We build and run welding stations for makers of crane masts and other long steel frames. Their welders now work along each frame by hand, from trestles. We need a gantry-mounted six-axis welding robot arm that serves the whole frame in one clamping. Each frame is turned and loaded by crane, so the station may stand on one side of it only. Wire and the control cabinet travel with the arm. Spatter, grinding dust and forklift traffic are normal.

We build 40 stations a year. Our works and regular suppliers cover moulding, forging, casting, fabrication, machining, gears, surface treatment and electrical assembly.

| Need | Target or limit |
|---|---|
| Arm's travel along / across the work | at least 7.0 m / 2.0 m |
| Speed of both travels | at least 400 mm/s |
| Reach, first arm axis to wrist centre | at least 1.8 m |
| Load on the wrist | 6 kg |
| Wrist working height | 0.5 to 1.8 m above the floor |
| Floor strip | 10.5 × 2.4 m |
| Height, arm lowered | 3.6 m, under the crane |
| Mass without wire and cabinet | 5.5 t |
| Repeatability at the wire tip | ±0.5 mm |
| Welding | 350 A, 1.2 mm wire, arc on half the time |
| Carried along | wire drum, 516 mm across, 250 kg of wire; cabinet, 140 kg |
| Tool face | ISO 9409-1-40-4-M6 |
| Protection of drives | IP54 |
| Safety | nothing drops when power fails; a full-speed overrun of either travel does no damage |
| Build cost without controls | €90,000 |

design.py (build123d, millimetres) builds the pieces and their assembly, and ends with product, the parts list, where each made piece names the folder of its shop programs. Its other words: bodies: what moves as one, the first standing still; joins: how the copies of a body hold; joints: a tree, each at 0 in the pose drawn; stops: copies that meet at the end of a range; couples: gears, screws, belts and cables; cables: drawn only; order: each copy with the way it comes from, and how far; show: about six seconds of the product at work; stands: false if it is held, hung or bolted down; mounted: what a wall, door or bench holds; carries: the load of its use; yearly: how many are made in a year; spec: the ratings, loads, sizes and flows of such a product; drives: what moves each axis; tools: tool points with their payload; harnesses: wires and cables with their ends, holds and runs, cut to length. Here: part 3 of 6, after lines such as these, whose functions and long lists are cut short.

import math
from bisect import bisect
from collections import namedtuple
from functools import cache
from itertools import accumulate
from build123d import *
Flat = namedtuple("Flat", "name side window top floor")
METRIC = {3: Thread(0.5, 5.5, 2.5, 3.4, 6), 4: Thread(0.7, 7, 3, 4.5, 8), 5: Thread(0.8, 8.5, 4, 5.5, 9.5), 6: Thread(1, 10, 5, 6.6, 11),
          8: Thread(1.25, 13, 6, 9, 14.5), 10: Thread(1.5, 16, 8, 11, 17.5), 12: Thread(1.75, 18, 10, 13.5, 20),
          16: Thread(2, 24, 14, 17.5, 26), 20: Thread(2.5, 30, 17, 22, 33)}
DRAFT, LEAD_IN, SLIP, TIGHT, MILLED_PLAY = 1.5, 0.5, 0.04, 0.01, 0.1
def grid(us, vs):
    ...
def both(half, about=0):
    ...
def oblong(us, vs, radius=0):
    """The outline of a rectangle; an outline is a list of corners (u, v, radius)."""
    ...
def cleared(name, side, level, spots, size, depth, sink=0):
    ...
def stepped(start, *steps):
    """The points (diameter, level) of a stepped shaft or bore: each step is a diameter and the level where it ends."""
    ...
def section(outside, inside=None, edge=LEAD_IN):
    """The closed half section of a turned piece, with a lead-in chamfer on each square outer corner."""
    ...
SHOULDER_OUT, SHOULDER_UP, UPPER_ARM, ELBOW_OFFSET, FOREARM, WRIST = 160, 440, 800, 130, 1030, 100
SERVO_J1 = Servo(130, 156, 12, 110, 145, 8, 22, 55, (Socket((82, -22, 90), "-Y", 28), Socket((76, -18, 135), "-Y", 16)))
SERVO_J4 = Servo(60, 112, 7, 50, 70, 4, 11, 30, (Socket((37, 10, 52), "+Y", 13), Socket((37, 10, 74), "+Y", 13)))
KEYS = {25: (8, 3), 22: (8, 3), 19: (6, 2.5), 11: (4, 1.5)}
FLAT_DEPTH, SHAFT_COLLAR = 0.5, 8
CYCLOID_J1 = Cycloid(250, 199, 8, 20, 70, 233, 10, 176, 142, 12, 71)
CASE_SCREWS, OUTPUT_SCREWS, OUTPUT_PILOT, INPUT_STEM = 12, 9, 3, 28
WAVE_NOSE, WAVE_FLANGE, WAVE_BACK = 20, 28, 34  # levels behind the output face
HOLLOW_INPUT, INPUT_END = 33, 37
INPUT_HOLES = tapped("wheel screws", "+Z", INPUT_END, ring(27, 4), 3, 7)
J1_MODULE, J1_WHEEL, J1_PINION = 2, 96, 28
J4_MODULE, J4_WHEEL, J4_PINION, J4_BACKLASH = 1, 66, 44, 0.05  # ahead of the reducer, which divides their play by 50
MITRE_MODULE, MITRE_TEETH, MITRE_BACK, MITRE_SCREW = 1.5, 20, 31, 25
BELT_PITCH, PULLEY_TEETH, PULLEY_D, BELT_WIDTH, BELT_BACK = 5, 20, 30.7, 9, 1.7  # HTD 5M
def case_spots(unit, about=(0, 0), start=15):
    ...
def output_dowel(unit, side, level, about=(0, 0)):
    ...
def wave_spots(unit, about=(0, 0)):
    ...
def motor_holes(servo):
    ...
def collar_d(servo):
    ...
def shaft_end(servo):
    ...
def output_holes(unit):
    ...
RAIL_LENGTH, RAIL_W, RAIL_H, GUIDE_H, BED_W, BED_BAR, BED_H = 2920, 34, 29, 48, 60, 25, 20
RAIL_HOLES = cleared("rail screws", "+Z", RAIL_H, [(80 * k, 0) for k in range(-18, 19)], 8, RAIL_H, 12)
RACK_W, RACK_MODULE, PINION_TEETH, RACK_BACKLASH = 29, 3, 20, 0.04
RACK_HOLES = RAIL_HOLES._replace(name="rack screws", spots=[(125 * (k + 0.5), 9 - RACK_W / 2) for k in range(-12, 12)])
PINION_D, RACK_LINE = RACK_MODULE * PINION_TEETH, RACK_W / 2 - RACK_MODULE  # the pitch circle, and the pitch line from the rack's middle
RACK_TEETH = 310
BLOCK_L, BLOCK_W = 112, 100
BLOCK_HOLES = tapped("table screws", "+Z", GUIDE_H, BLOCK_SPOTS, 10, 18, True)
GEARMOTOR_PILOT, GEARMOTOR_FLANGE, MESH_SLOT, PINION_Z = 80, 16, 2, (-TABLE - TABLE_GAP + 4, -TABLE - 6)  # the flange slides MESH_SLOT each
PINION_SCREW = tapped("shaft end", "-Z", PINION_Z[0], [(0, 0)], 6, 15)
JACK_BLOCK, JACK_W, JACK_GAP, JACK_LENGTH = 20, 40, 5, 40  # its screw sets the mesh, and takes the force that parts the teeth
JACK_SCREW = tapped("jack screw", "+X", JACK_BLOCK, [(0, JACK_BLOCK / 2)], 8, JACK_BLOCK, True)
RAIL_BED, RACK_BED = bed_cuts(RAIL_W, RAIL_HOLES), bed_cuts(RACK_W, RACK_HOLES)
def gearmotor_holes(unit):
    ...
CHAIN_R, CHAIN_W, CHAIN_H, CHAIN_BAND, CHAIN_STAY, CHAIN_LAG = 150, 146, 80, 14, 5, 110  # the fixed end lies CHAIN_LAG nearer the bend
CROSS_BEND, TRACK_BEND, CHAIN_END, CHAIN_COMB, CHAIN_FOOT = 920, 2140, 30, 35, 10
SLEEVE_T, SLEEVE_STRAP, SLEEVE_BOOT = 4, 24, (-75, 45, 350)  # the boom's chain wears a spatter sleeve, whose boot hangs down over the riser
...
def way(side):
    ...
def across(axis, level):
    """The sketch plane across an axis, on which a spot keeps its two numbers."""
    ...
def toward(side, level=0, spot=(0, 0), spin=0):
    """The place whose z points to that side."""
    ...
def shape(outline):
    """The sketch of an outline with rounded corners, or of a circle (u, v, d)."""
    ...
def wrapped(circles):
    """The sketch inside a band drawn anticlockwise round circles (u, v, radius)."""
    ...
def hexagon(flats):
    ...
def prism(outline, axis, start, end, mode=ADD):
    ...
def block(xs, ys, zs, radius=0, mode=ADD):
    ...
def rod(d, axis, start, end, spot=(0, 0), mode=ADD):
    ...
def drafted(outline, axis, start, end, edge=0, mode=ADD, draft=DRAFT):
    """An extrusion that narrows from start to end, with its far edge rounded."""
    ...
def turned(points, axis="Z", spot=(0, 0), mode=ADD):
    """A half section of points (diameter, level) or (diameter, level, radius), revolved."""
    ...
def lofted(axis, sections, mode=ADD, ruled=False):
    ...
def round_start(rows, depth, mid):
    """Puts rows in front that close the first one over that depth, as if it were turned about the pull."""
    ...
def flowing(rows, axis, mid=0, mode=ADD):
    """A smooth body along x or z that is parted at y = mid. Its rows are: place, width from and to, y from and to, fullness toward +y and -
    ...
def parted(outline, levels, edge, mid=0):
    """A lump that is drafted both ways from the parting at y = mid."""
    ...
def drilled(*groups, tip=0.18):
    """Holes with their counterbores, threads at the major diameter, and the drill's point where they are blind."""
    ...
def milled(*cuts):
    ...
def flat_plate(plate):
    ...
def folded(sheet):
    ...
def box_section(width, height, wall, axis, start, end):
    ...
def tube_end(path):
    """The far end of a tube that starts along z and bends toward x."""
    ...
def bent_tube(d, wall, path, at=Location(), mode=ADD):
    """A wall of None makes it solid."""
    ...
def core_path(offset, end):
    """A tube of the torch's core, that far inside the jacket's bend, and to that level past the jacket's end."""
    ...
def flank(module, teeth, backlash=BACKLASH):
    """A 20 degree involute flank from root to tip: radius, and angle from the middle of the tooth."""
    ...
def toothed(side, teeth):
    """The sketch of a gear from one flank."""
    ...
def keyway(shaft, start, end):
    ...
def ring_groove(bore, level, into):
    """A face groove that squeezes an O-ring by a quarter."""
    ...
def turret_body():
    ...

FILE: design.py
@cache
def turret_core(prints=40):
    with BuildPart() as part:
        turned([(0, SKIRT_Z - prints), (SKIRT_BORE - 6, SKIRT_Z - prints + 3), (SKIRT_BORE - 6, TURRET_Z - STOCK - 1), (190, TURRET_Z - STOCK), (190, TURRET_Z + 28), (256, TURRET_Z + 28, 8), (256, TURRET_TOP - 30, 10),
                (204, TURRET_TOP - 30, 4), (200, GEAR_ROOF - STOCK, 3), (60, GEAR_ROOF - STOCK, 5), (60, TURRET_TOP + prints - 1), (0, TURRET_TOP + prints)])
        with BuildPart(mode=Mode.PRIVATE) as room:  # the grease room reaches into the neck, and leaves the roof thick under the bearing
            flowing(NECK_ROOM, "Z")
            rod(130, "Z", TURRET_Z, TURRET_TOP + 30, mode=CUT)
        add(room.part)
        for xs, ys in (((-176, -100), (-38, 82)), ((-106, -20), (-136, -60))):  # and into the lumps under the J1 motor and behind the side plate
            prism(oblong(xs, (TURRET_Z + 30, TURRET_TOP - 32), 10), "Y", *ys)
    return part.part


def make_turret():
    with BuildPart() as part:
        add(turret_body())
        add(turret_core(), mode=CUT)
        milled(*TURRET_CUTS)
        drilled(*TURRET_HOLES, *TURRET_PORTS, J1_STOP, TURRET_ZERO)
    return part.part


@cache
def upper_arm_body():
    with BuildPart() as part:
        flowing(round_start(ARM_ROWS, SHOULDER_HUB / 2, ARM_PARTING), "X", ARM_PARTING)
        parted(ARM_STEP, ARM_STEP_Y, 10, ARM_PARTING)
        drafted((*ELBOW, 200), "Y", ARM_INNER, J3_FACE + 6, 3, CUT, 3)  # room for the elbow ring
        turned([(0, J2_FACE + 6), (SHOULDER_RING_D - 3, J2_FACE + 6, 2), (SHOULDER_RING_D, ARM_PARTING + 8), (0, ARM_PARTING + 8)], "Y")
        turned([(0, J3_FACE + 5), (ELBOW_HUB - 1, J3_FACE + 5), (ELBOW_HUB, ARM_PARTING), (ELBOW_HUB - 1, ARM_PARTING - 8, 3), (ELBOW_HUB - 14, ARM_PARTING - 10, 2),
                (ELBOW_HUB - 16, ARM_PARTING - 22, 14), (104, ARM_CROWN - 1, 4), (0, ARM_CROWN - 1)], "Y", ELBOW)
        drafted((*ELBOW, ELBOW_WELL - 6), "Y", ARM_CROWN - 2, ELBOW_FLOOR - STOCK, 6, CUT, 3)
    return part.part


@cache
def upper_arm_cores(prints=35):
    with BuildPart() as hub:
        well, roof, floor = SHOULDER_WELL - 6, ARM_OUTER + 16, SHOULDER_FLOOR - STOCK
        turned([(0, floor), (190, floor, 8), (190, ARM_PARTING - 10, 10), (162, roof, 10), (well, roof, 3), (well, ARM_CROWN - 1), (well - 2, ARM_OUTER - prints), (0, ARM_OUTER - prints)], "Y")
    with BuildPart() as part:
        flowing(ARM_ROOM, "X", ARM_PARTING)
        for x in ARM_WINDOWS:
            drafted(oblong(both(ARM_WINDOW[0] / 2, x), both(ARM_WINDOW[1] / 2), 20), "Y", ARM_OUTER + 22, ARM_OUTER - prints, draft=2)
    return hub.part, part.part


def make_upper_arm():
    with BuildPart() as part:
        add(upper_arm_body())
        add(upper_arm_cores(), mode=CUT)
        milled(*ARM_CUTS)
        drilled(*ARM_HOLES, ARM_DRAINS, *ARM_ZEROS)
    return part.part

@cache
def elbow_housing_body():
    with BuildPart() as part:
        parted(ELBOW_SIDE, both(ELBOW_Y), ELBOW_EDGE)
        turned([(0, ELBOW_REAR - 20), (2 * ELBOW_Y + 3, ELBOW_REAR - 20), (NOSE_D, 170, 200), (NOSE_D, ELBOW_NOSE + 2), (0, ELBOW_NOSE + 4)], "X", ROLL)
        prism([(ELBOW_REAR - 3, -80, 0), (ELBOW_REAR - 5, 0, 0), (ELBOW_REAR - 3, 80, 0), (ELBOW_REAR - 60, 80, 0), (ELBOW_REAR - 60, -80, 0)], "Z", -40, 300, CUT)
        turned([(0, J3_CASE_Y - STOCK), (BARREL_D - 3, J3_CASE_Y - STOCK), (BARREL_D, 0), (BARREL_D - 4, BARREL_Y + STOCK), (0, BARREL_Y + STOCK)], "Y")
        for level in (J3_CASE_Y - 2, 8):  # ledge under the bumper
            drafted(oblong(both(34), (BUMPER_Z - 4, -55), 7), "Y", 0, level, 3 * (level > 0))
        drafted((*GLAND_AT, 48), "Y", 0, -ELBOW_Y - 1)
    return part.part


@cache
def elbow_housing_cores(prints=40):
    """The roll bore; and the motor well with the cable box and the way between them."""
    with BuildPart() as roll:
        turned([(0, ELBOW_REAR - prints - 1), (ROLL_CORE, ELBOW_REAR - prints), (ROLL_CORE, ELBOW_NOSE + prints), (0, ELBOW_NOSE + prints + 1)], "X", ROLL)
        prism([(-40, 98, 8), (-40, 180, 5), (-54, 184, 5), (-54, 234, 6), (-34, 234, 12), (24, 180, 12), (62, 180, 8), (62, 98, 8)], "Y", -40, 40)
    with BuildPart() as room:
        prism([(88, 3, 6), (193, 3, 32), (193, 86, 6), (88, 86, 6)], "Y", *both(ELBOW_Y - 12))
        rod(116, "X", 80, 200, ROLL, CUT)
        prism([(ELBOW_REAR - prints, 36, 0), (0, 36, 0), (0, 3, 0), (100, 3, 0), (100, 72, 0), (ELBOW_REAR - prints, 72, 0)], "Y", J3_MOTOR_Y + STOCK, ELBOW_Y - 12)
        turned([(0, J3_MOTOR_Y + STOCK), (MOTOR_WELL, J3_MOTOR_Y + STOCK, 4), (MOTOR_WELL, BARREL_Y + STOCK), (MOTOR_WELL - 4, BARREL_Y + prints), (0, BARREL_Y + prints)], "Y")
        block((100, 146), both(36), (ELBOW_LID - prints, 10), 10)
    return roll.part, room.part


def make_elbow_housing():
    with BuildPart() as part:
        add(elbow_housing_body())
        add(elbow_housing_cores(), mode=CUT)
        milled(*ELBOW_CUTS)
        drilled(*HOUSING_HOLES, *ELBOW_DRAINS, HOUSING_ZERO)
    return part.part


def forearm_body():
    with BuildPart() as cheek:
        prism(wrapped([(J6_MOTOR_X, 0, FORK_R), (FOREARM, 0, FORK_R)]), "Y", FORK_GAP - 2, FORK_Y + 5)
        prism([(FORK_GAP - 0.6, 0, 0), (FORK_GAP + 0.6, -50, 0), (FORK_Y + 2, -50, 0), (FORK_Y + 3.5, 0, 0), (FORK_Y + 2, 50, 0), (FORK_GAP + 0.6, 50, 0)], "X", 700, 1100, KEEP)
    with BuildPart() as rib:
        lofted("X", [(ROOT_SEAT - 4, [(30, -24, 3), (67, -12, 6), (67, 12, 6), (30, 24, 3)]), (RIB_END, [(30, -13, 3), (45, -8, 6), (45, 8, 6), (30, 13, 3)])], ruled=True)
    with BuildPart() as part:
        turned([(0, FOREARM_ROOT - 5), (ROOT_D, FOREARM_ROOT - 5), (ROOT_D, ROOT_SEAT + 2, 3), (TUBE_D, ROOT_SEAT + 4, 8), (TUBE_D, 800), (0, 800)], "X")
        prism([(FOREARM_ROOT - 2, -75, 0), (FOREARM_ROOT - 4, 0, 0), (FOREARM_ROOT - 2, 75, 0), (200, 75, 0), (200, -75, 0)], "Y", -75, 75, CUT)  # draft
        add([Rot(90 * k, 0, 0) * rib.part for k in range(4)])
        motor_box = oblong(both(52), both(FORK_R + 2), 12)
        lofted("X", [(745, oblong(both(44), both(44), 43)), (812, oblong(both(50), both(FORK_R + 1), 43)), (845, motor_box)], ruled=True)
        prism(motor_box, "X", 845, J5_MOTOR_X - 4)
        revolve(across("X", J5_MOTOR_X - 4) * shape([(-52, 0, 0), (52, 0, 0), *motor_box[2:]]), Axis((J5_MOTOR_X - 4, 0, 0), (0, 1, 0)), 180)
        add([cheek.part, Rot(180, 0, 0) * cheek.part])
    return part.part


def forearm_core(prints=45):
    with BuildPart() as part:
        turned([(0, FOREARM_ROOT - prints - 1), (44, FOREARM_ROOT - prints), (44, ROOT_SEAT), (66, ROOT_SEAT + 18, 10), (TUBE_BORE, RIB_END - 30, 30), (TUBE_BORE, J6_MOTOR_X - 25, 5), (60, J6_MOTOR_X), (0, J6_MOTOR_X)], "X")
        prism(oblong((J6_MOTOR_X - 30, J5_MOTOR_X + 27), both(39), 22), "Y", -38, 38)
        for s in (-1, 1):
            prism(MOTOR_WINDOW, "Y", 0, s * (FORK_Y + prints))
        rod(10, "Z", *both(TUBE_D), TIE_BRIDGE, CUT)
    return part.part


def make_forearm():
    with BuildPart() as part:
        add(forearm_body())
        add(forearm_core(), mode=CUT)
        milled(*FOREARM_CUTS)
        drilled(*FOREARM_HOLES, *ROOT_HOLES, FORK_ZERO)
    return part.part


@cache
def wrist_casting():
    with BuildPart() as part:
        flowing(WRIST_ROWS, "X")
        for x, s in ((WRIST_ROWS[0][0], -1), (WRIST_ROWS[-1][0], 1)):  # draft on the ends
            prism([(x - s * 1.4, -45, 0), (x - s * 0.2, 0, 0), (x - s * 1.4, 45, 0), (x + s * 5, 45, 0), (x + s * 5, -45, 0)], "Z", -70, 50, CUT)
    return part.part


def wrist_core(prints=35):
    """The gear room, which reaches into the hump, and its ways to the side and the nose."""
    with BuildPart() as part:
        parted(wrapped([(-20, -34, 16), (0, 0, 26)]), (J5_FACE + 12, MITRE_BACK - 7), 6)
        turned([(0, 0), (38, 0), (35, WRIST_Y + prints), (0, WRIST_Y + prints)], "Y")
        turned([(0, 0), (29, 0), (29, WRIST_FRONT + prints), (0, WRIST_FRONT + prints + 0.5)], "X")
    return part.part


def make_wrist_body():
    with BuildPart() as part:
        add(wrist_casting())
        add(wrist_core(), mode=CUT)
        milled(*WRIST_CUTS)
        drilled(*WRIST_HOLES, WRIST_ZERO)
    return part.part


# ================================================================ plates and folded sheet
def make_sleeper():
    with BuildPart() as part:
        flat_plate(SLEEPER)
    return part.part


def make_slide():
    with BuildPart() as part:
        flat_plate(SLIDE)
        milled(*SLIDE_SEATS)
    return part.part


def make_slide_gusset():
    with BuildPart() as part:
        flat_plate(SLIDE_GUSSET)
    return part.part


def make_column_side():
    with BuildPart() as part:
        flat_plate(COLUMN_SIDE)
    return part.part


def make_column_end():
    with BuildPart() as part:
        flat_plate(COLUMN_END)
    return part.part


def make_bulkhead():
    with BuildPart() as part:
        flat_plate(BULKHEAD)
    return part.part


def make_column_cap():
    with BuildPart() as part:
        flat_plate(COLUMN_CAP)
    return part.part


def make_cap_gusset():
    with BuildPart() as part:
        flat_plate(CAP_GUSSET)
    return part.part


def make_shelf():
    with BuildPart() as part:
        flat_plate(SHELF)
    return part.part


def make_shelf_gusset():
    with BuildPart() as part:
        flat_plate(SHELF_GUSSET)
    return part.part


def make_shelf_kerb():
    with BuildPart() as part:
        flat_plate(SHELF_KERB)
    return part.part


def make_booster_arm():
    with BuildPart() as part:
        flat_plate(BOOSTER_ARM)
    return part.part


def make_boom_foot():
    with BuildPart() as part:
        flat_plate(BOOM_FOOT)
    return part.part


def make_boom_flange():
    with BuildPart() as part:
        flat_plate(BOOM_FLANGE)
    return part.part


def make_boom_sole():
    with BuildPart() as part:
        flat_plate(BOOM_SOLE)
    return part.part


def make_boom_web():
    with BuildPart() as part:
        flat_plate(BOOM_WEB)
    return part.part


def make_boom_cheek():
    with BuildPart() as part:
        flat_plate(BOOM_CHEEK)
    return part.part


def make_boom_rib():
    with BuildPart() as part:
        flat_plate(BOOM_RIB)
    return part.part


def make_rear_rib():
    with BuildPart() as part:
        flat_plate(REAR_RIB)
    return part.part


def make_boom_nose():
    with BuildPart() as part:
        flat_plate(BOOM_NOSE)
    return part.part


def make_boom_tail():
    with BuildPart() as part:
        flat_plate(BOOM_TAIL)
    return part.part


def make_boom_gusset():
    with BuildPart() as part:
        flat_plate(BOOM_GUSSET)
    return part.part


def make_tray_bracket():
    with BuildPart() as part:
        folded(TRAY_BRACKET)
    return part.part


def make_carriage():
    with BuildPart() as part:
        flat_plate(CARRIAGE)
        milled(*CARRIAGE_SEATS)
    return part.part


def make_hanger_top():
    with BuildPart() as part:
        flat_plate(HANGER_TOP)
    return part.part


def make_hanger_side():
    with BuildPart() as part:
        flat_plate(HANGER_SIDE)
    return part.part


def make_hanger_web():
    with BuildPart() as part:
        flat_plate(HANGER_WEB)
    return part.part


def make_hanger_back():
    with BuildPart() as part:
        flat_plate(HANGER_BACK)
    return part.part


def make_hanger_foot():
    with BuildPart() as part:
        flat_plate(HANGER_FOOT)
    return part.part


def make_mounting_plate():
    with BuildPart() as part:
        flat_plate(MOUNTING_PLATE)
        milled(GEARMOTOR_WELL)
    return part.part


def make_connector_plate():
    with BuildPart() as part:
        flat_plate(CONNECTOR_PLATE)
    return part.part


def make_battery_lid():
    with BuildPart() as part:
        flat_plate(BATTERY_LID)
    return part.part


def make_arm_cover():
    with BuildPart() as part:
        flat_plate(ARM_COVER)
    return part.part


def make_shoulder_washer():
    with BuildPart() as part:
        flat_plate(SHOULDER_WASHER)
    return part.part


def make_elbow_washer():
    with BuildPart() as part:
        flat_plate(ELBOW_WASHER)
    return part.part


def make_motor_plate():
    with BuildPart() as part:
        flat_plate(MOTOR_PLATE)
    return part.part


def make_end_washer():
    with BuildPart() as part:
        flat_plate(END_WASHER)
    return part.part


def make_boom_back():
    with BuildPart() as part:
        folded(BOOM_BACK)
    return part.part


def make_tray():
    with BuildPart() as part:
        folded(TRAY)
    return part.part


def make_cable_bracket():
    with BuildPart() as part:
        folded(CABLE_BRACKET)
    return part.part


def make_hose_bracket():
    with BuildPart() as part:
        folded(HOSE_BRACKET)
    return part.part


def make_feeder_bracket():
    with BuildPart() as part:
        folded(FEEDER_BRACKET)
    return part.part


# ================================================================ turned pieces
def make_cable_sleeve():
    with BuildPart() as part:
        turned(CABLE_SLEEVE)
    return part.part


def make_shoulder_ring():
    with BuildPart() as part:
        turned(SHOULDER_RING)
        drilled(SHOULDER_RING_HOLES, SHOULDER_RING_ZERO)
    return part.part


def make_elbow_ring():
    with BuildPart() as part:
        turned(ELBOW_RING)
        drilled(ELBOW_RING_HOLES, ELBOW_RING_ZERO)
    return part.part


def make_roll_tube():
    with BuildPart() as part:
        turned(ROLL_TUBE)
    return part.part


def make_stop_post():
    with BuildPart() as part:
        turned(STOP_POST)
    return part.part


def make_roll_hub():
    with BuildPart() as part:
        turned(ROLL_HUB)
        drilled(*ROLL_HUB_HOLES, HUB_ZERO)
    return part.part


def make_pivot_housing():
    with BuildPart() as part:
        turned(PIVOT_HOUSING)
        drilled(*PIVOT_HOUSING_HOLES)
    return part.part


def make_trunnion():
    with BuildPart() as part:
        turned(TRUNNION)
        drilled(TRUNNION_HOLES)
    return part.part


def make_wrist_nose():
    with BuildPart() as part:
        turned(WRIST_NOSE)
        drilled(NOSE_HOLES, NOSE_ZERO)
    return part.part


def make_tool_flange():
    with BuildPart() as part:
        turned(TOOL_FLANGE)
        drilled(*TOOL_FLANGE_HOLES, FLANGE_ZERO)
    return part.part


def make_mount_adapter():
    with BuildPart() as part:
        turned(MOUNT_ADAPTER)
        drilled(*MOUNT_ADAPTER_HOLES)
    return part.part


def make_insulator():
    with BuildPart() as part:
        turned(INSULATOR)
        drilled(*INSULATOR_HOLES)
    return part.part


def make_torch_body():
    with BuildPart() as part:
        turned(TORCH_BODY)
        drilled(*BODY_HOLES, tip=0.3)  # 118 degree drills
        with Locations(*LINK_PLACES):
            Cylinder(WATER_LINK.d / 2, WATER_LINK.depth, align=(Align.CENTER, Align.CENTER, Align.MAX), mode=CUT)
    return part.part


def make_torch_sleeve():
    with BuildPart() as part:
        turned(TORCH_SLEEVE)
        drilled(TORCH_PIN)
    return part.part


def make_neck_collar():
    with BuildPart() as part:
        turned(NECK_COLLAR)
        drilled(COLLAR_HOLES)
    return part.part


def make_neck_head():
    with BuildPart() as part:
        turned(NECK_HEAD)
        drilled(HEAD_THREAD)
    return part.part


def make_holder_cap():
    with BuildPart() as part:
        turned(HOLDER_CAP)
        milled(*HOLDER_CAP_CUTS)
        drilled(CAP_SCREWS, SHIELD_THREAD)
    return part.part

def make_neck_nut():
    with BuildPart() as part:
        turned(NECK_NUT)
        milled(*NUT_FLATS)
    return part.part


def make_diffuser():
    with BuildPart() as part:
        turned(DIFFUSER)
        milled(*DIFFUSER_FLATS)
        drilled(GAS_HOLES)
    return part.part


def make_nozzle_bush():
    with BuildPart() as part:
        turned(NOZZLE_BUSH)
    return part.part


def make_nozzle():
    with BuildPart() as part:
        turned(NOZZLE)
    return part.part


def make_guard_wheel():
    with BuildPart() as part:
        turned(GUARD_WHEEL)
        drilled(GUARD_WHEEL_HOLES)
    return part.part


def make_roll_shaft():
    with BuildPart() as part:
        turned(ROLL_SHAFT)
        drilled(*ROLL_SHAFT_HOLES)
    return part.part


def make_cross_shaft():
    with BuildPart() as part:
        turned(CROSS_SHAFT)
        milled(*CROSS_SHAFT_FLATS)
    return part.part


def make_pivot_shaft():
    with BuildPart() as part:
        turned(PIVOT_SHAFT)
        drilled(*PIVOT_SHAFT_HOLES)
    return part.part


def make_swivel_pinion():
    with BuildPart() as part:
        prism(toothed(flank(J1_MODULE, J1_PINION), J1_PINION), "Z", -1, J1_PINION_HUB + 1)
        turned(J1_PINION_BLANK, mode=KEEP)
        keyway(SERVO_J1.shaft, 0, J1_PINION_HUB)
    return part.part


def make_roll_wheel():
    with BuildPart() as part:
        prism(toothed(flank(J4_MODULE, J4_WHEEL, J4_BACKLASH), J4_WHEEL), "Z", WHEEL_TEETH[0] - 1, WHEEL_END + 1)
        turned(ROLL_WHEEL_BLANK, mode=KEEP)
        drilled(WHEEL_SCREWS)
    return part.part


def make_roll_pinion():
    with BuildPart() as part:
        prism(toothed(flank(J4_MODULE, J4_PINION, J4_BACKLASH), J4_PINION), "Z", PINION_TEETH_Z[0] - 1, PINION_HUB_END + 1)
        turned(ROLL_PINION_BLANK, mode=KEEP)
        keyway(SERVO_J4.shaft, PINION_TEETH_Z[0], PINION_HUB_END)
        drilled(ROLL_PINION_TAP)
    return part.part


# ================================================================ sawn and bent sections
def make_track_beam():
    with BuildPart() as part:
        box_section(BEAM_W, BEAM_H, BEAM_WALL, "X", 0, BEAM_LENGTH)
        drilled(BEAM_HOLES)
    return part.part


def make_end_stop(holes=END_STOP_HOLES, wall=CROSS_STOP_WALL):
    with BuildPart() as part:
        block((0, STOP_FOOT), both(STOP_W / 2), (0, wall))
        block((0, wall), both(STOP_W / 2), (0, STOP_LEG))
        drilled(*holes)
    return part.part


def make_track_stop():
    return make_end_stop(TRACK_STOP_HOLES, STOP_WALL)


def make_elbow_stop():
    with BuildPart() as part:
        block(both(ELBOW_STOP_W / 2), both(ELBOW_STOP_W / 2), (0, ELBOW_STOP_H))
        drilled(*ELBOW_STOP_HOLES)
    return part.part


def make_rail_bed(cuts=RAIL_BED):
    with BuildPart() as part:
        block(both(RAIL_LENGTH / 2), both(BED_W / 2), (0, BED_BAR))
        milled(cuts[0])
        drilled(cuts[1])
    return part.part


def make_rack_bed():
    return make_rail_bed(RACK_BED)


def make_jack_block():
    with BuildPart() as part:
        block((0, JACK_BLOCK), both(JACK_W / 2), (0, JACK_BLOCK))
        drilled(JACK_SCREW)
    return part.part


def make_chain_riser():
    with BuildPart() as part:
        box_section(RISER, RISER, BOX_WALL, "Y", *both(CHAIN_W / 2))
        drilled(chain_seat(RISER))
    return part.part


def make_tow_arm():
    with BuildPart() as part:
        box_section(TOW_ARM, TOW_ARM, BOX_WALL, "Y", *TOW_ARM_Y)
        drilled(chain_seat(TOW_ARM))
    return part.part


def mitre(level, angle):
    """Keeps what lies above a saw cut through the axis at that level."""
    split(bisect_by=Plane((0, 0, level), z_dir=(-math.sin(math.radians(angle)), 0, math.cos(math.radians(angle)))))


def make_post_strut():
    with BuildPart() as part:
        box_section(POST, POST, POST_WALL, "Z", -POST, STRUT_LENGTH)
        mitre(0, POST_MITRE)
        drilled(STRUT_HOLES)
    return part.part


def make_hose_post():
    with BuildPart() as part:
        box_section(POST, POST, POST_WALL, "Z", -POST, POST_Z[1] - POST_Z[0])
        mitre(0, POST_MITRE)
    return part.part


def make_post_jib():
    with BuildPart() as part:
        box_section(POST, POST, POST_WALL, "Z", -POST / 2 - 8, JIB_LENGTH)
    return part.part


def make_guide_bar():
    with BuildPart() as part:
        block((0, GUIDE_BAR[0]), GUIDE_BAR[2], (0, GUIDE_BAR[1]))
        drilled(GUIDE_BAR_HOLES)
    return part.part


def make_hose_guide():
    with BuildPart() as part:
        rod(GUIDE_D, "Z", *GUIDE_Y)
        rod(GUIDE_D - 2 * GUIDE_WALL, "Z", *GUIDE_Y, mode=CUT)
    return part.part


def make_neck_jacket():
    with BuildPart() as part:
        bent_tube(JACKET_D, JACKET_WALL, NECK)
    return part.part


def make_torch_neck():
    with BuildPart() as part:
        bent_tube(NECK_D, NECK_WALL, core_path(0, COLLAR_X[1]))
    return part.part


def make_feed_tube():
    with BuildPart() as part:
        bent_tube(WATER_D, WATER_WALL, core_path(WATER_OFFSET, CHAMBER[0]))
    return part.part


def make_return_tube():
    with BuildPart() as part:
        bent_tube(WATER_D, WATER_WALL, core_path(-WATER_OFFSET, CHAMBER[0]))
    return part.part


def make_water_spigot():
    with BuildPart() as part:
        bent_tube(SPIGOT_D, WATER_WALL, SPIGOT)
    return part.part


def second_bend():
    return tube_end(PACKAGE_BENDS[0]) * Rot(0, 0, PACKAGE_TURN)


def make_package_elbow():
    with BuildPart() as part:
        bent_tube(ELBOW_D, ELBOW_WALL, PACKAGE_BENDS[0])
        bent_tube(ELBOW_D, ELBOW_WALL, PACKAGE_BENDS[1], second_bend())
    return part.part


def make_torch_shield():
    with BuildPart() as part:
        folded(TORCH_SHIELD)
        drilled(SHIELD_HOLE)
    return part.part


# ================================================================ milled pieces
def make_gear_plate():
    with BuildPart() as part:
        prism(GEAR_PLATE_OUTLINE, "X", GEAR_PLATE_X, ELBOW_REAR)
        milled(*GEAR_PLATE_CUTS)
        drilled(*GEAR_PLATE_HOLES)
    return part.part


def make_torch_holder():
    with BuildPart() as part:
        prism(HOLDER_BLOCK, "X", *HOLDER_X)
        prism(HOLDER_ARM, "X", *HOLDER_FOOT)
        milled(HOLDER_SPLIT)
        drilled(*HOLDER_HOLES)
    return part.part


# ================================================================ cast covers: the casting, then its joint face and screw holes
def joint_face(side, level, window):
    return Flat("joint face", side, window, level + sum(way(side)) * COVER_STOCK, level)


BELT_COVER_FACE = joint_face("-Z", 0, ((-J6_BELT - 55, 55), both(56)))
MOTOR_CAP_FACE = joint_face("-Z", 0, (both(88), both(88)))
REAR_COVER_FACE = joint_face("+X", GEAR_PLATE_X, (both(70), (12, 257)))
LID_FACE = joint_face("+Z", ELBOW_LID, ((74, 185), both(62)))


def shrunk(circles, by):
    return wrapped([(x, y, radius - by) for x, y, radius in circles])


def belt_cover_body(crown, bevel):
    """Lies on z = 0 about the bend axis."""
    with BuildPart() as part:
        drafted(shrunk(COVER_PLAN, -0.5), "Z", -COVER_STOCK, COVER_RIM, 3)
        drafted(shrunk(crown, 0), "Z", COVER_RIM - 1, BELT_COVER_H, 6, draft=bevel)
    return part.part


def belt_cover_core(crown, bevel):
    with BuildPart() as part:
        drafted(shrunk(COVER_PLAN, COVER_WALL - 0.5), "Z", -COVER_STOCK, COVER_RIM - COVER_WALL, 1)
        drafted(shrunk(crown, COVER_WALL - 0.5), "Z", COVER_RIM - COVER_WALL - 1, BELT_ROOM_H, 2, draft=bevel)
        for spot in COVER_SPOTS:  # bosses
            drafted((*spot, 10), "Z", BELT_COVER_H, -COVER_STOCK, mode=CUT)
        drafted(shrunk(COVER_PLAN, COVER_WALL - 0.5), "Z", -COVER_STOCK, -COVER_PRINT, draft=3)
    return part.part


def motor_cap_body():
    with BuildPart() as part:
        turned([(0, -COVER_STOCK), (BARREL_D - 4, -COVER_STOCK), (BARREL_D - 5, CAP_SHOULDER, 8), (MOTOR_CAP_D + 1, CAP_SHOULDER + 1, 6), (MOTOR_CAP_D - 4, MOTOR_CAP_H, 24), (0, MOTOR_CAP_H)])
    return part.part


def motor_cap_core():
    inside, roof, rim = MOTOR_CAP_D - 2 * COVER_WALL, MOTOR_CAP_H - COVER_WALL - 1, BARREL_D - 6 - 2 * COVER_WALL
    with BuildPart() as part:
        turned([(0, -COVER_STOCK), (rim, -COVER_STOCK), (rim - 1, CAP_SHOULDER - COVER_WALL, 4), (inside + 1, CAP_SHOULDER - COVER_WALL + 1, 9), (inside - 4, roof, 19), (0, roof)])
        for spot in MOTOR_CAP_SPOTS:  # bosses
            drafted((*spot, 14), "Z", CAP_SHOULDER, -COVER_STOCK, mode=CUT)
        drafted((0, 0, rim), "Z", -COVER_STOCK, -COVER_PRINT, draft=3)
    return part.part


def rear_cover_shape(wall, notch, level):
    """The cover's skin, or with a wall its inside; the notches for its screws start at that level."""
    x, half, z0, z1, corner = REAR_COVER[0]
    rows = [(x + COVER_STOCK, half + 0.2, z0 - 0.5, z1 + 0.2, corner), *REAR_COVER[1:]]
    sections = [(x + wall * max(k - 1, 0) / 2, oblong(both(half - wall), (z0 + wall * (1.3 if 0 < k < 3 else 1), z1 - wall), r - wall)) for k, (x, half, z0, z1, r) in enumerate(rows)]
    with BuildPart() as part:
        lofted("X", sections, ruled=True)
        for y, z in REAR_COVER_SPOTS:
            lofted("X", [(x, oblong(sorted((y - math.copysign(half, y), 2 * y)), both(half, z), half - 0.5)) for x, half in ((level, notch), (GEAR_PLATE_X - 150, notch + 3))], CUT, True)
        if wall:  # core print
            drafted(sections[0][1], "X", sections[0][0], GEAR_PLATE_X + 2 * COVER_PRINT, draft=3)
    return part.part


def rear_cover_body():
    return rear_cover_shape(0, 5, REAR_COVER_HOLES.level)


def rear_cover_core():
    return rear_cover_shape(COVER_WALL, 5 + COVER_WALL, GEAR_PLATE_X + COVER_STOCK)


def elbow_lid_body():
    """A wedge that falls toward the nose of the cable box."""
    with BuildPart() as part:
        drafted(LID_PLAN, "Z", ELBOW_LID + COVER_STOCK, ELBOW_LID - LID_H, draft=3)
        split(bisect_by=Plane((LID_PLAN[0][0], 0, ELBOW_LID - LID_H + 0.5), z_dir=(-0.08, 0, 1)))
        fillet(part.faces().sort_by(Axis.Z)[0].edges(), 5)
    return part.part


def cast_cover(body, cores, cuts, holes):
    with BuildPart() as part:
        add(body)
        for core in cores:
            add(core, mode=CUT)
        milled(*cuts)
        drilled(holes)
    return part.part


def make_j5_cover():
    return cast_cover(belt_cover_body(*J5_CROWN), [belt_cover_core(*J5_CROWN)], [BELT_COVER_FACE], BELT_COVER_HOLES)


def make_j6_cover():
    return cast_cover(belt_cover_body(*J6_CROWN), [belt_cover_core(*J6_CROWN)], [BELT_COVER_FACE], BELT_COVER_HOLES)


def make_motor_cap():
    return cast_cover(motor_cap_body(), [motor_cap_core()], [MOTOR_CAP_FACE], MOTOR_CAP_HOLES)


def make_rear_cover():
    return cast_cover(rear_cover_body(), [rear_cover_core()], [REAR_COVER_FACE], REAR_COVER_HOLES)


def make_elbow_lid():
    return cast_cover(elbow_lid_body(), [], [LID_FACE, *LID_NOTCHES], ELBOW_LID_HOLES)


# ================================================================ printed pieces
def make_elbow_bumper():
    """On the crown of the elbow, with a way to the grease plug and an eye for a cable tie."""
    with BuildPart() as part:
        drafted(oblong(both(18), both(27, BUMPER_Y), 4), "Z", BUMPER_Z, BUMPER_HOLES.level, 2)
        drilled(BUMPER_HOLES)
        rod(12, "Z", BUMPER_Z, BUMPER_HOLES.level, *J3_PORT.spots, CUT)
        rod(5, "Y", *both(28, BUMPER_Y), (-12, BUMPER_HOLES.level + 7), CUT)
    return part.part


# ================================================================ bought drives
def make_servo(servo):
    """Stator, brake and encoder; the flange lies on z = 0 and the shaft points to -z."""
    half, head = servo.size / 2, METRIC[servo.screw].head
    can = servo.length - 0.18 * servo.size - 8
    with BuildPart() as part:
        block(both(half), both(half), (0, can), 0.06 * servo.size)
        notch = servo.circle / 2 / math.sqrt(2) - head / 2 - 1.5
        for u, v in grid((-1, 1), (-1, 1)):
            block(sorted((u * notch, u * servo.size)), sorted((v * notch, v * servo.size)), (servo.flange, can), head / 2, CUT)
        if servo.size > 100:  # cooling ribs
            for turn, y in grid(range(0, 360, 90), (-26, 0, 26)):
                groove = shape([(half + 1, y - 11, 0), (half + 1, y + 11, 0), (half - 12, y + 2, 0), (half - 12, y - 2, 0)])
                extrude(Rot(0, 0, turn) * Pos(0, 0, servo.flange + 4) * groove, can - servo.flange - 4, (0, 0, 1), mode=CUT)
        drafted((0, 0, 0.84 * servo.size), "Z", can, servo.length, 0.05 * servo.size)
        turned(section(stepped(-2.5, (servo.pilot - SLIP, 1))))
        rod(collar_d(servo) + 0.2, "Z", -3, 15, mode=CUT)
        rod(0.45 * servo.size + 0.6, "Z", 14.9, can - 14.9, mode=CUT)
        if servo.size > 70:
            ring_groove(servo.pilot + 2, 0, 1)
        for (x, y, z), out, d in servo.sockets:
            spans = [sorted((at, at - step * (d + 4))) if step else both(d / 2 + 1, at) for at, step in zip((x, y, z), way(out))]
            root = int(abs(y) > abs(x))
            spans[root] = (0.36 * servo.size, spans[root][1])
            block(*spans, 1)
        drilled(motor_holes(servo))
    return part.part


def make_rotor(servo):
    can = servo.length - 0.18 * servo.size - 8
    with BuildPart() as part:
        turned(section(stepped(-servo.reach, (servo.shaft, 15), (0.45 * servo.size, can - 15))))
        rod(collar_d(servo), "Z", -SHAFT_COLLAR, 15)
        if servo.shaft in KEYS:
            width, height = KEYS[servo.shaft]
            block((0, servo.shaft / 2 + height), both(width / 2), (1 - servo.reach, -10))
        else:
            block((servo.shaft / 2 - FLAT_DEPTH, servo.shaft), both(servo.shaft), (-servo.reach, -6), mode=CUT)
        if servo.shaft > 12:
            drilled(shaft_end(servo))
    return part.part


def make_cycloid_case(unit):
    """Pin ring and outer races; its flange lies on z = 0, the output toward +z."""
    with BuildPart() as part:
        top = unit.length - OUTPUT_PILOT - 2
        turned(section(stepped(-unit.spigot, (unit.pilot - SLIP, 0), (unit.outside, unit.flange), (unit.pilot - SLIP, top)),
                       stepped(-unit.spigot, (unit.output + 0.1, 3.95), (unit.output + 8.1, top - 5.95), (unit.output + 0.1, top))))
        ring_groove(unit.pilot + 4, 0, 1)
        drilled(cleared("case", "+Z", unit.flange, case_spots(unit), unit.screw, unit.flange))
    return part.part


def make_cycloid_output(unit):
    """Carrier with its cranks, discs and inner races."""
    with BuildPart() as part:
        bore = stepped(-unit.spigot, (80.2, 22), (unit.bore, unit.length)) if unit is CYCLOID_J1 else stepped(-unit.spigot, (unit.bore, unit.length))
        turned(section(stepped(-unit.spigot, (unit.output - SLIP, 4), (unit.output + 8, unit.length - OUTPUT_PILOT - 8), (unit.output - SLIP, unit.length)), bore))
        ring_groove(unit.bore + 4, unit.length, -1)  # inside the screw circle
        drilled(output_holes(unit), *[output_dowel(unit, "+Z", unit.length)] * bool(unit.dowel))
    return part.part


def make_centre_gear():
    """Levels as on the turret; the small wheel lies inside the reducer."""
    with BuildPart() as part:
        turned(section(stepped(TURRET_Z - 21.9, (80, GEAR_ROOF - 6), (85, GEAR_ROOF), (80, GEAR_ROOF + 10)), stepped(TURRET_Z - 21.9, (SLEEVE_D + 3, GEAR_ROOF + 10))))
        with BuildPart(mode=Mode.PRIVATE) as wheel:
            prism(toothed(flank(J1_MODULE, J1_WHEEL), J1_WHEEL), "Z", GEAR_ROOF - 19, GEAR_ROOF - 3)
            rod(76, "Z", TURRET_Z, GEAR_ROOF, mode=CUT)
        add(wheel.part)
    return part.part


def make_input_gear(servo, unit):
    """Comes with its reducer; levels as on the motor."""
    with BuildPart() as part:
        end = -servo.reach - INPUT_STEM
        turned(section(stepped(end, (servo.shaft, -servo.reach - 5), (unit.bore - 2, -9)), stepped(end, (6.6, -servo.reach), (servo.shaft, -9))))
        keyway(servo.shaft, -servo.reach, -9)
    return part.part


def make_wave_case(unit):
    """Circular spline and the crossed roller's outer ring; the output face lies on z = 0, the input toward +z."""
    with BuildPart() as part:
        turned(section(stepped(2, (unit.pilot - SLIP, WAVE_NOSE), (unit.outside, WAVE_FLANGE), (unit.cap - SLIP, WAVE_BACK)),
                       stepped(2, (unit.output + 0.1, 5.95), (unit.output + 8.1, 12.05), (unit.output + 0.1, WAVE_FLANGE), ((HOLLOW_INPUT if unit.hollow else 18) + 0.1, WAVE_BACK))))
        drilled(cleared("case", "+Z", WAVE_FLANGE, wave_spots(unit), unit.screw, WAVE_FLANGE - WAVE_NOSE))
    return part.part


def make_flexspline(unit):
    with BuildPart() as part:
        turned(section(stepped(0, (unit.output - SLIP, 6), (unit.output + 8, 12), (unit.output - SLIP, WAVE_FLANGE - 1)), stepped(0, (unit.hollow, 14), (unit.output - 3, WAVE_FLANGE - 1))))
        drilled(output_holes(unit))
    return part.part


def make_wave_generator(unit, shaft_end=INPUT_END):
    """With its input shaft, which runs in the unit's own two bearings."""
    with BuildPart() as part:
        cam = (unit.output - 3.1, WAVE_FLANGE - 0.1)
        if unit.hollow:
            turned(section(stepped(14.1, cam, (HOLLOW_INPUT, shaft_end)), stepped(14.1, (unit.hollow, shaft_end))))
            drilled(INPUT_HOLES)
        else:
            turned(section(stepped(14.1, cam, (18, WAVE_BACK + 2), (8, shaft_end))))
            block((4 - FLAT_DEPTH, 8), both(8), (shaft_end - 18, shaft_end), mode=CUT)
    return part.part


def make_pulley():
    with BuildPart() as part:
        rod(PULLEY_D, "Z", 4, 14)
        with Locations((0, 0, 9)), PolarLocations(PULLEY_D / 2 - 0.6, PULLEY_TEETH):
            Cylinder(1.6, 10, mode=CUT)
        for d, start, end in ((12, 0, 3), (36, 3, 4), (36, 14, 15), (20, 15, 21)):
            rod(d, "Z", start, end)
        rod(8, "Z", 0, 21, mode=CUT)
        drilled(PULLEY_TAP)
    return part.part


def make_belt(centres):
    with BuildPart() as part:
        for d, mode in ((PULLEY_D + 2 * BELT_BACK, ADD), (PULLEY_D, CUT)):
            prism(wrapped([(-centres, 0, d / 2), (0, 0, d / 2)]), "Z", 0, BELT_WIDTH, mode)
    return part.part


def make_mitre_gear():
    """The apex of the pitch cone lies at the origin."""
    pitch, spread = MITRE_MODULE * MITRE_TEETH / 2, math.sqrt(2)
    side = [(pitch * math.tan(math.pi / 4 + math.atan(r / pitch / spread - 1)), a * spread) for r, a in flank(MITRE_MODULE, MITRE_TEETH * spread)]
    with BuildPart() as part:
        lofted("Z", [(z, toothed([(r * z / pitch, a) for r, a in side], MITRE_TEETH)) for z in (9, 18)], ruled=True)
        turned([(0, 12.5), (18, 12.5), (24, 9.5), (41, 9.5), (25, 17.5), (0, 17.5)], mode=KEEP)
        turned(section(stepped(17, (22, MITRE_BACK - 1), (12, MITRE_BACK)), edge=0))
        rod(8, "Z", 0, MITRE_BACK, mode=CUT)
        drilled(MITRE_TAP)
    return part.part


def make_gearmotor(unit):
    with BuildPart() as part:
        half, can = unit.motor / 2, unit.length - 30
        block(both(unit.flange / 2), both(unit.flange / 2), (0, GEARMOTOR_FLANGE), 10)
        rod(GEARMOTOR_PILOT, "Z", -20, 0)
        rod(unit.gearbox, "Z", 0, 90)
        block(both(half), both(half), (90, can), 10)
        drafted((0, 0, unit.motor - 8), "Z", can, unit.length, 14)
        block((-half - 34, -half + 2), both(16), (140, 175), 2)
        rod(25.2, "Z", -20, 40, mode=CUT)
        rod(60.2, "Z", 19.9, 60.1, mode=CUT)
        holes = gearmotor_holes(unit)
        with BuildSketch(), Locations(*holes.spots):
            SlotCenterToCenter(2 * MESH_SLOT, holes.d, rotation=90 * (unit.rack[-1] == "Y"))
        extrude(amount=GEARMOTOR_FLANGE, mode=CUT)
    return part.part


def make_gearmotor_shaft():
    with BuildPart() as part:
        turned(section(stepped(PINION_Z[0], (25, PINION_Z[1]), (32, -21), (25, 20), (60, 60))))
        block((0, 15.5), both(4), (PINION_Z[0] + 1, PINION_Z[1]))
        drilled(PINION_SCREW)
    return part.part

def make_rack_pinion():
    with BuildPart() as part:
        prism(toothed(flank(RACK_MODULE, PINION_TEETH, RACK_BACKLASH), PINION_TEETH), "Z", PINION_Z[0], PINION_Z[0] + 27)
        rod(46, "Z", *PINION_Z)
        rod(25, "Z", *PINION_Z, mode=CUT)
        keyway(25, *PINION_Z)
    return part.part


def make_rack():
    """Its teeth point to +y, with a gap at the middle and half a gap at each end."""
    pitch, slope = math.pi * RACK_MODULE, math.tan(math.radians(20))
    gap = [(s * (pitch / 4 + h * slope), RACK_LINE + h) for s, h in ((-1, RACK_MODULE), (-1, -1.25 * RACK_MODULE), (1, -1.25 * RACK_MODULE), (1, RACK_MODULE))]
    teeth = [(k * pitch + u, v) for k in range(-RACK_TEETH // 2, RACK_TEETH // 2 + 1) for u, v in gap][2:-2]
    with BuildPart() as part:
        with BuildSketch():
            Polygon(*teeth[::-1], (teeth[0][0], -RACK_W / 2), (teeth[-1][0], -RACK_W / 2), align=None)
        extrude(amount=RAIL_H)
        drilled(RACK_HOLES)
    return part.part


def rail_section(play):
    half = [(RAIL_W / 2 + play, 0), (RAIL_W / 2 + play, 11 + play), (RAIL_W / 2 - 4 + play, 15), (RAIL_W / 2 - 4 + play, 18), (RAIL_W / 2 + play, 22 - play), (RAIL_W / 2 + play, RAIL_H + play)]
    return [(y, z, 0) for y, z in half] + [(-y, z, 0) for y, z in half[::-1]]


def make_rail():
    with BuildPart() as part:
        prism(rail_section(0), "X", *both(RAIL_LENGTH / 2))
        drilled(RAIL_HOLES)
    return part.part


def make_guide_block():
    with BuildPart() as part:
        block(both(BLOCK_L / 2), both(33), (7, GUIDE_H - 2), 3)
        block(both(40), both(BLOCK_W / 2), (GUIDE_H - BLOCK_HOLES.depth, GUIDE_H))
        prism(rail_section(0.04), "X", *both(BLOCK_L), CUT)
        drilled(BLOCK_HOLES)
    return part.part


# ================================================================ bought welding gear and electrics
def chain_end(level):
    """An end bracket with its comb for cable ties."""
    width = CHAIN_W / 2 - CHAIN_BAND - 1
    block(both(CHAIN_END), both(width), (level, level + CHAIN_FOOT))
    for y in range(-44, 45, 22):
        block((-CHAIN_END - CHAIN_COMB, -CHAIN_END), both(6, y), (level, level + CHAIN_FOOT))
    drilled(CHAIN_SCREWS._replace(level=level + CHAIN_FOOT))


def make_chain_anchor():
    with BuildPart() as part:
        chain_end(0)
    return part.part


def chain_links(bend):
    """The pivots of the lower run, the bend and the upper run; and how many the lower run has."""
    pitch = math.pi * CHAIN_R / 8
    lower, upper = (int((bend - start) / pitch) for start in (CHAIN_LAG + CHAIN_END, CHAIN_END))
    steps = [(0, -k * pitch) for k in range(lower, 0, -1)] + [(22.5 * k, 0) for k in range(9)] + [(180, k * pitch) for k in range(1, upper + 1)]
    return [Pos(bend, 0, CHAIN_R + CHAIN_H / 2) * Rot(0, -angle, 0) * Pos(along, 0, -CHAIN_R) for angle, along in steps], lower


def chain_length(bend):
    """From comb to comb."""
    return round(2 * (bend + CHAIN_END + CHAIN_COMB / 2) - CHAIN_LAG + math.pi * CHAIN_R)


def moving_end():
    block(both(CHAIN_END), both(CHAIN_W / 2 - CHAIN_BAND + 1), (2 * CHAIN_R, 2 * CHAIN_R + CHAIN_FOOT))
    chain_end(2 * CHAIN_R)


def make_track_chain():
    middle, inner, (links, lower) = CHAIN_R + CHAIN_H / 2, CHAIN_W / 2 - CHAIN_BAND, chain_links(TRACK_BEND)
    with BuildPart() as part:
        for radius, mode in ((CHAIN_R + CHAIN_H / 2, ADD), (CHAIN_R - CHAIN_H / 2, CUT)):
            prism(wrapped([(-CHAIN_END, middle, radius), (TRACK_BEND, middle, radius)]), "Y", *both(CHAIN_W / 2 - 1), mode)
        block((-2 * middle, 2 * TRACK_BEND), both(inner), (0, 2 * middle), mode=CUT)
        block((-2 * middle, -CHAIN_END), both(CHAIN_W), (0, 2 * middle), mode=CUT)
        block((-2 * middle, CHAIN_LAG - CHAIN_END), both(CHAIN_W), (0, middle), mode=CUT)
        stay = (CHAIN_H - CHAIN_STAY) / 2 - 0.5
        with Locations(*(at * Pos(0, 0, stay) for at in links), *(at * Pos(0, 0, -stay) for at in links[lower + 3:])):
            Box(20, 2 * inner + 2, CHAIN_STAY)
        with Locations(*(at * toward("+Y", y) for at, y in grid(links, both(CHAIN_W / 2 - 1)))):  # pivots
            Cylinder(16, 2)
        moving_end()
    return part.part


def make_boom_chain():
    middle, inner, outer, (links, lower) = CHAIN_R + CHAIN_H / 2, CHAIN_W / 2 - CHAIN_BAND, CHAIN_W / 2 + SLEEVE_T, chain_links(CROSS_BEND)
    mouth, heel, toe = SLEEVE_BOOT
    sleeve = across("X", CROSS_BEND) * (shape(oblong(both(outer), (0, CHAIN_H), 14)) - shape(oblong(both(inner), (SLEEVE_T, CHAIN_H - SLEEVE_T), 4))).face()
    with BuildPart() as part:
        extrude(sleeve, CROSS_BEND - CHAIN_LAG + CHAIN_END, (-1, 0, 0))
        revolve(sleeve, Axis((CROSS_BEND, 0, middle), (0, -1, 0)), 180)
        extrude(Pos(0, 0, 2 * CHAIN_R) * sleeve, CROSS_BEND - mouth, (-1, 0, 0))
        for at in links[lower + 4::2]:  # hook and loop straps
            with BuildPart(mode=Mode.PRIVATE) as strap:
                prism(oblong(both(outer + 2), both(CHAIN_H / 2 + 3), 16), "X", *both(SLEEVE_STRAP / 2))
                prism(oblong(both(inner + 4), both(CHAIN_H / 2 - 3), 4), "X", *both(SLEEVE_STRAP / 2), CUT)
            add(at * strap.part)
        floor = 2 * CHAIN_R - RISER + 2
        prism([(mouth, 2 * CHAIN_R + 20, 0), (mouth, floor, 30), (heel + 30, floor, 90), (toe, 2 * CHAIN_R + 2, 0), (toe, 2 * CHAIN_R + 20, 0)], "Y", *both(outer + 1))
        block((mouth - 1, heel), both(CHAIN_W / 2 + 1), (floor - 1, 2 * CHAIN_R), mode=CUT)
        block((mouth - 1, heel), both(inner), (floor, 2 * middle + 4), mode=CUT)
        block((heel, toe + 1), both(inner - 4), (2 * CHAIN_R + SLEEVE_T, 2 * CHAIN_R + 21), mode=CUT)
        block((0, CROSS_BEND + middle), both(inner), (-1, CHAIN_H - SLEEVE_T - 4), mode=CUT)
        moving_end()
    return part.part


def make_edge_trim(size):
    with BuildPart() as part:
        prism(window(size), "Z", -WALL - 1, 0)
        prism(window(size, inset=-TRIM_LIP), "Z", 0, TRIM)
        prism(window(size, inset=TRIM), "Z", -WALL - 1, TRIM, CUT)
    return part.part


def make_wire_feeder():
    y, z = FEEDER_LINE
    motor = (-14, z - 16)
    with BuildPart() as part:
        block(both(42), (166, 226), (FEEDER_SHELF, FEEDER_SHELF + FEEDER_HOLES.depth), 12)
        drafted(oblong((-70, 62), (FEEDER_SHELF + 12, FEEDER_BELLY), 28), "Y", y + 10, y + 36, 8, draft=0)  # gear case
        drafted((*motor, 96), "Y", y + 34, y + 56, 12)  # disc motor
        drafted((*motor, 44), "Y", y + 54, y + 68, 5)  # encoder
        for x, dz in grid(both(22), both(17)):  # feed and pressure rolls
            turned(section(stepped(y - 16, (12, y - 8), (32, y + 12))), "Y", (x, z + dz))
        prism(wrapped([(-36, z - 44, 8), (50, z - 42, 6)]), "Y", y - 7, y + 11)  # pressure arm and its knob
        turned([(0, z - 76), (20, z - 76, 4), (20, z - 54, 3), (8, z - 54), (8, z - 44), (0, z - 44)], "Z", (46, y - 1))
        turned([(0, 44), (42, 44, 5), (42, FEEDER_OUTLET, 3), (KINK_BORE + 1, FEEDER_OUTLET), (KINK_BORE + 1, FEEDER_OUTLET + 20), (0, FEEDER_OUTLET + 20)], "X", FEEDER_LINE)  # torch connector
        turned(section(stepped(FEEDER_INLET, (16, -66), (24, -46))), "X", FEEDER_LINE)  # wire inlet
        prism(oblong((y - 14, y + 30), (FEEDER_BELLY - 4, FEEDER_PORTS), 8), "X", 5, 62)  # gas valve and water block
        drilled(FEEDER_HOLES)
    return part.part


def make_collision_mount():
    with BuildPart() as part:
        turned(section(stepped(0, (63, 12), (58, 15), (63, 28), (55, 32), (61, 37), (55, 41), (61, 46), (55, 50), (62, MOUNT_H))))
        with Locations(MOUNT_SOCKET):
            Cylinder(4, 8, align=(Align.CENTER, Align.CENTER, Align.MAX))
        drilled(MOUNT_THREADS, MOUNT_SCREWS._replace(sink_d=13), MOUNT_DOWELS, ADAPTER_DOWELS._replace(side="-Z", level=0))
    return part.part


def make_contact_tip():
    """With the welding wire in its bore."""
    with BuildPart() as part:
        turned(section(stepped(TIP_START, (6, TIP_SEAT), (8, TIP_END - 6)) + [(5, TIP_END), (1.2, TIP_END), (1.2, TIP_END + STICK_OUT)], edge=0))
    return part.part


def make_potting():
    """All the room between the torch's core and its sleeve and jacket, up to the collar."""
    with BuildPart() as part:
        turned(section(stepped(SLEEVE_X[0], *((d - SLIP, level) for d, level in SLEEVE_INSIDE)), edge=0))
        bent_tube(JACKET_D - 2 * JACKET_WALL - SLIP, None, (*NECK[:3], NECK[3] + COLLAR_X[0]), Pos(0, 0, NECK_SEAT))
        rod(BODY_D + SLIP, "Z", *BODY_X, mode=CUT)
        rod(ELBOW_D + SLIP, "Z", SLEEVE_X[0], BODY_X[0], mode=CUT)
        for d, offset in ((NECK_D, 0), (WATER_D, WATER_OFFSET), (WATER_D, -WATER_OFFSET)):
            bent_tube(d + SLIP, None, core_path(offset, CHAMBER[0]), Pos(offset, 0, TUBE_SEAT), CUT)
        for at in SPIGOT_PLACES:
            bent_tube(SPIGOT_D + SLIP, None, SPIGOT, at, CUT)
    return part.part


def make_elbow_sleeve():
    (first, second), wall = PACKAGE_BENDS, (ELBOW_SLEEVE_D - ELBOW_D) / 2
    with BuildPart() as part:
        bent_tube(ELBOW_SLEEVE_D, wall, (first[0] - ELBOW_POTTED, *first[1:]), Pos(0, 0, ELBOW_POTTED))
        bent_tube(ELBOW_SLEEVE_D, wall, (*second[:3], second[3] + FITTING_Z[0]), second_bend())
    return part.part


def make_kink_guard():
    first, angle, radius, _ = KINK_GUARD
    with BuildPart() as part:
        bent_tube(KINK_D - 4, (KINK_D - 4 - KINK_BORE) / 2, KINK_GUARD)
        with Locations(*(tube_end((first, angle * k / 8, radius, 0)) for k in range(8))):  # ribs
            Cylinder(KINK_D / 2, 9)
            Cylinder(KINK_BORE / 2 + 1, 9, mode=CUT)
    return part.part


def make_package_ferrule():
    with BuildPart() as part:
        turned(section(stepped(-KINK_GUARD[3], (KINK_D, FERRULE_LENGTH - KINK_GUARD[3])), stepped(-KINK_GUARD[3], (KINK_D - 4, 0), (4, FERRULE_LENGTH - KINK_GUARD[3]))))  # its insert holds the package's members
    return part.part


def make_package_fitting():
    with BuildPart() as part:
        turned(section(stepped(FITTING_Z[0], (2 * HOSE_OFFSET + 9, 0)) + [(28, FITTING_Z[1])], stepped(FITTING_Z[0], (ELBOW_D, 0), (ELBOW_D - 2 * ELBOW_WALL, FITTING_Z[1] - 4), (4.5, FITTING_Z[1]))))
    return part.part


def make_insulating_bush():
    with BuildPart() as part:
        turned(section(stepped(-BUSH_LENGTH, (BUSH_D, 0), BUSH_FLANGE), stepped(-BUSH_LENGTH, (5.2, BUSH_FLANGE[1])), 0))
    return part.part


def make_wire_drum():
    with BuildPart() as part:
        turned(section(stepped(0, (DRUM_D + 6, 18), (DRUM_D, DRUM_H)), stepped(0, (0, 8), (DRUM_D - 10, DRUM_H)), 0))
        with Locations((0, 0, 430)), PolarLocations(DRUM_D / 2, 2, -2):  # lifting straps
            Box(6, 45, 520)
    return part.part


def make_drum_hood():
    with BuildPart() as part:
        turned([(DRUM_D + 2, -65), (DRUM_D + 30, -65), (DRUM_D + 30, 12, 8), (450, 12), (190, 335, 90), (40, 356), (40, 410), (12, 410), (12, 352), (186, 331, 86), (448, 0), (DRUM_D + 2, 0)])
        with BuildPart(mode=Mode.PRIVATE) as lid:  # inspection window
            turned([(449, 12), (189, 335), (195, 335), (455, 12)])
            prism(oblong(both(75), (120, 275), 45), "X", 0, DRUM_D, KEEP)
        add(Rot(0, 0, -25) * lid.part)
    return part.part


def make_wire_booster():
    """Its back plate lies on z = 0, and the wire runs along y."""
    with BuildPart() as part:
        block((-110, 110), both(42), (0, BOOSTER_HOLES.level), 6)
        block((-105, 22), both(45), (10, 62), 8)
        rod(60, "Z", 62, 84, (-55, 0))
        turned(section(stepped(-85, (18, -60), (26, 60), (18, 85))), "Y", BOOSTER_LINE)
        drilled(BOOSTER_HOLES)
    return part.part


def box_wall(side):
    return -(BOX_W if side == "-X" else BOX_H) / 2


def make_junction_box():
    with BuildPart() as part:
        block(both(BOX_W / 2), both(BOX_H / 2), (0, BOX_DEPTH - 22), 8)
        block(both(BOX_W / 2 - 1), both(BOX_H / 2 - 1), (BOX_DEPTH - 22, BOX_DEPTH - 20), 7)
        drafted(oblong(both(BOX_W / 2), both(BOX_H / 2), 8), "Z", BOX_DEPTH - 20, BOX_DEPTH, 4)
        for side, spot in BOX_GLANDS.values():
            wall = box_wall(side)
            prism([(spot[0] + u, spot[1] + v, 0) for u, v, _ in hexagon(24)], side, wall + 1, wall - 7)
            drafted((*spot, 22), side, wall, wall - BOX_GLAND, 4)
        drilled(BOX_HOLES)
    return part.part


def make_panel_socket():
    with BuildPart() as part:
        block(both(21.5), both(46.5), (0, SOCKET_HOLES.level), 4)
        block(both(21.5), both(36.5), (0, SOCKET_H), 4)
        block(both(17), both(32), (-SOCKET_BACK, 0), 3)
        drilled(SOCKET_HOLES)
    return part.part


def make_welding_terminal():
    """Insulated panel plug with the cable's socket locked on."""
    with BuildPart() as part:
        turned(section(stepped(TERMINAL_ENDS[0], (26, -10), (TERMINAL_HOLE.tap, 0), (38, 8), (31, 50), (27, TERMINAL_ENDS[1]))))
    return part.part


def make_control_socket():
    with BuildPart() as part:
        turned(section(stepped(CONTROL_ENDS[0], (CONTROL_HOLE.tap, 0), (23, CONTROL_ENDS[1]))))
        prism(hexagon(25), "Z", 0, 5)
    return part.part


def make_hose_coupling():
    with BuildPart() as part:
        turned(section(stepped(COUPLING_ENDS[0], (8.5, -7), (COUPLING_HOLES.tap, 0), (13, COUPLING_ENDS[1])), stepped(COUPLING_ENDS[0], (5, COUPLING_ENDS[1]))))
        prism(hexagon(14), "Z", 0, 6)
        rod(5, "Z", 0, 6, mode=CUT)
    return part.part


def make_twin_clamp():
    with BuildPart() as part:
        prism(oblong(both(CLAMP_PITCH / 2 + HOSE_D / 2 + 5), (0, CLAMP_H), 5), "X", *both(14))
        for y, d in zip(both(CLAMP_PITCH / 2), (HOSE_D, LOOM_D)):
            rod(d, "X", *both(14), (y, CLAMP_H / 2), CUT)
        rod(6.6, "Z", 0, CLAMP_H, mode=CUT)
    return part.part


def make_pipe_clamp(bore):
    middle = bore / 2 + PIPE_CLAMP_RIM
    with BuildPart() as part:
        block(both(15), both(middle + 5), (0, 3))
        prism(oblong(both(middle + 4), (2, 2 * middle - 3), 4), "X", *both(15))
        for y in both(middle - 4):
            rod(10, "Z", 3, 2 * middle + 3, (0, y))
        rod(bore, "X", *both(15), (0, middle), CUT)
    return part.part


def make_gland():
    with BuildPart() as part:
        prism(hexagon(36), "Z", 0, 6)
        turned(section(stepped(-10, (32, 6), (34, GLAND_H))))
        rod(LOOM_D, "Z", -10, GLAND_H, mode=CUT)
    return part.part


def make_inch_button():
    with BuildPart() as part:
        turned([(0, -26), (16, -26), (16, 0), (26, 0), (26, 12, 5), (0, 12)])
    return part.part


def make_battery_board():
    with BuildPart() as part:
        block(both(BOARD_W / 2), both(BOARD_L / 2), (0, BOARD_T))
        with Locations(*BOARD_SPOTS):
            Hole(1.6)
        with Locations(*CELL_PEGS):
            Hole(1.3)
    return part.part


# ================================================================ standard parts
def make_screw(size, length):
    with BuildPart() as part:
        head, tip = METRIC[size].head, min(0.12 * size, 0.6)
        turned([(0, -length), (size - 2 * tip, -length), (size, tip - length), (size, 0), (head, 0), (head, 0.9 * size), (0.9 * head, size), (0, size)])
        prism(hexagon(METRIC[size].key), "Z", 0.45 * size, size, CUT)
    return part.part
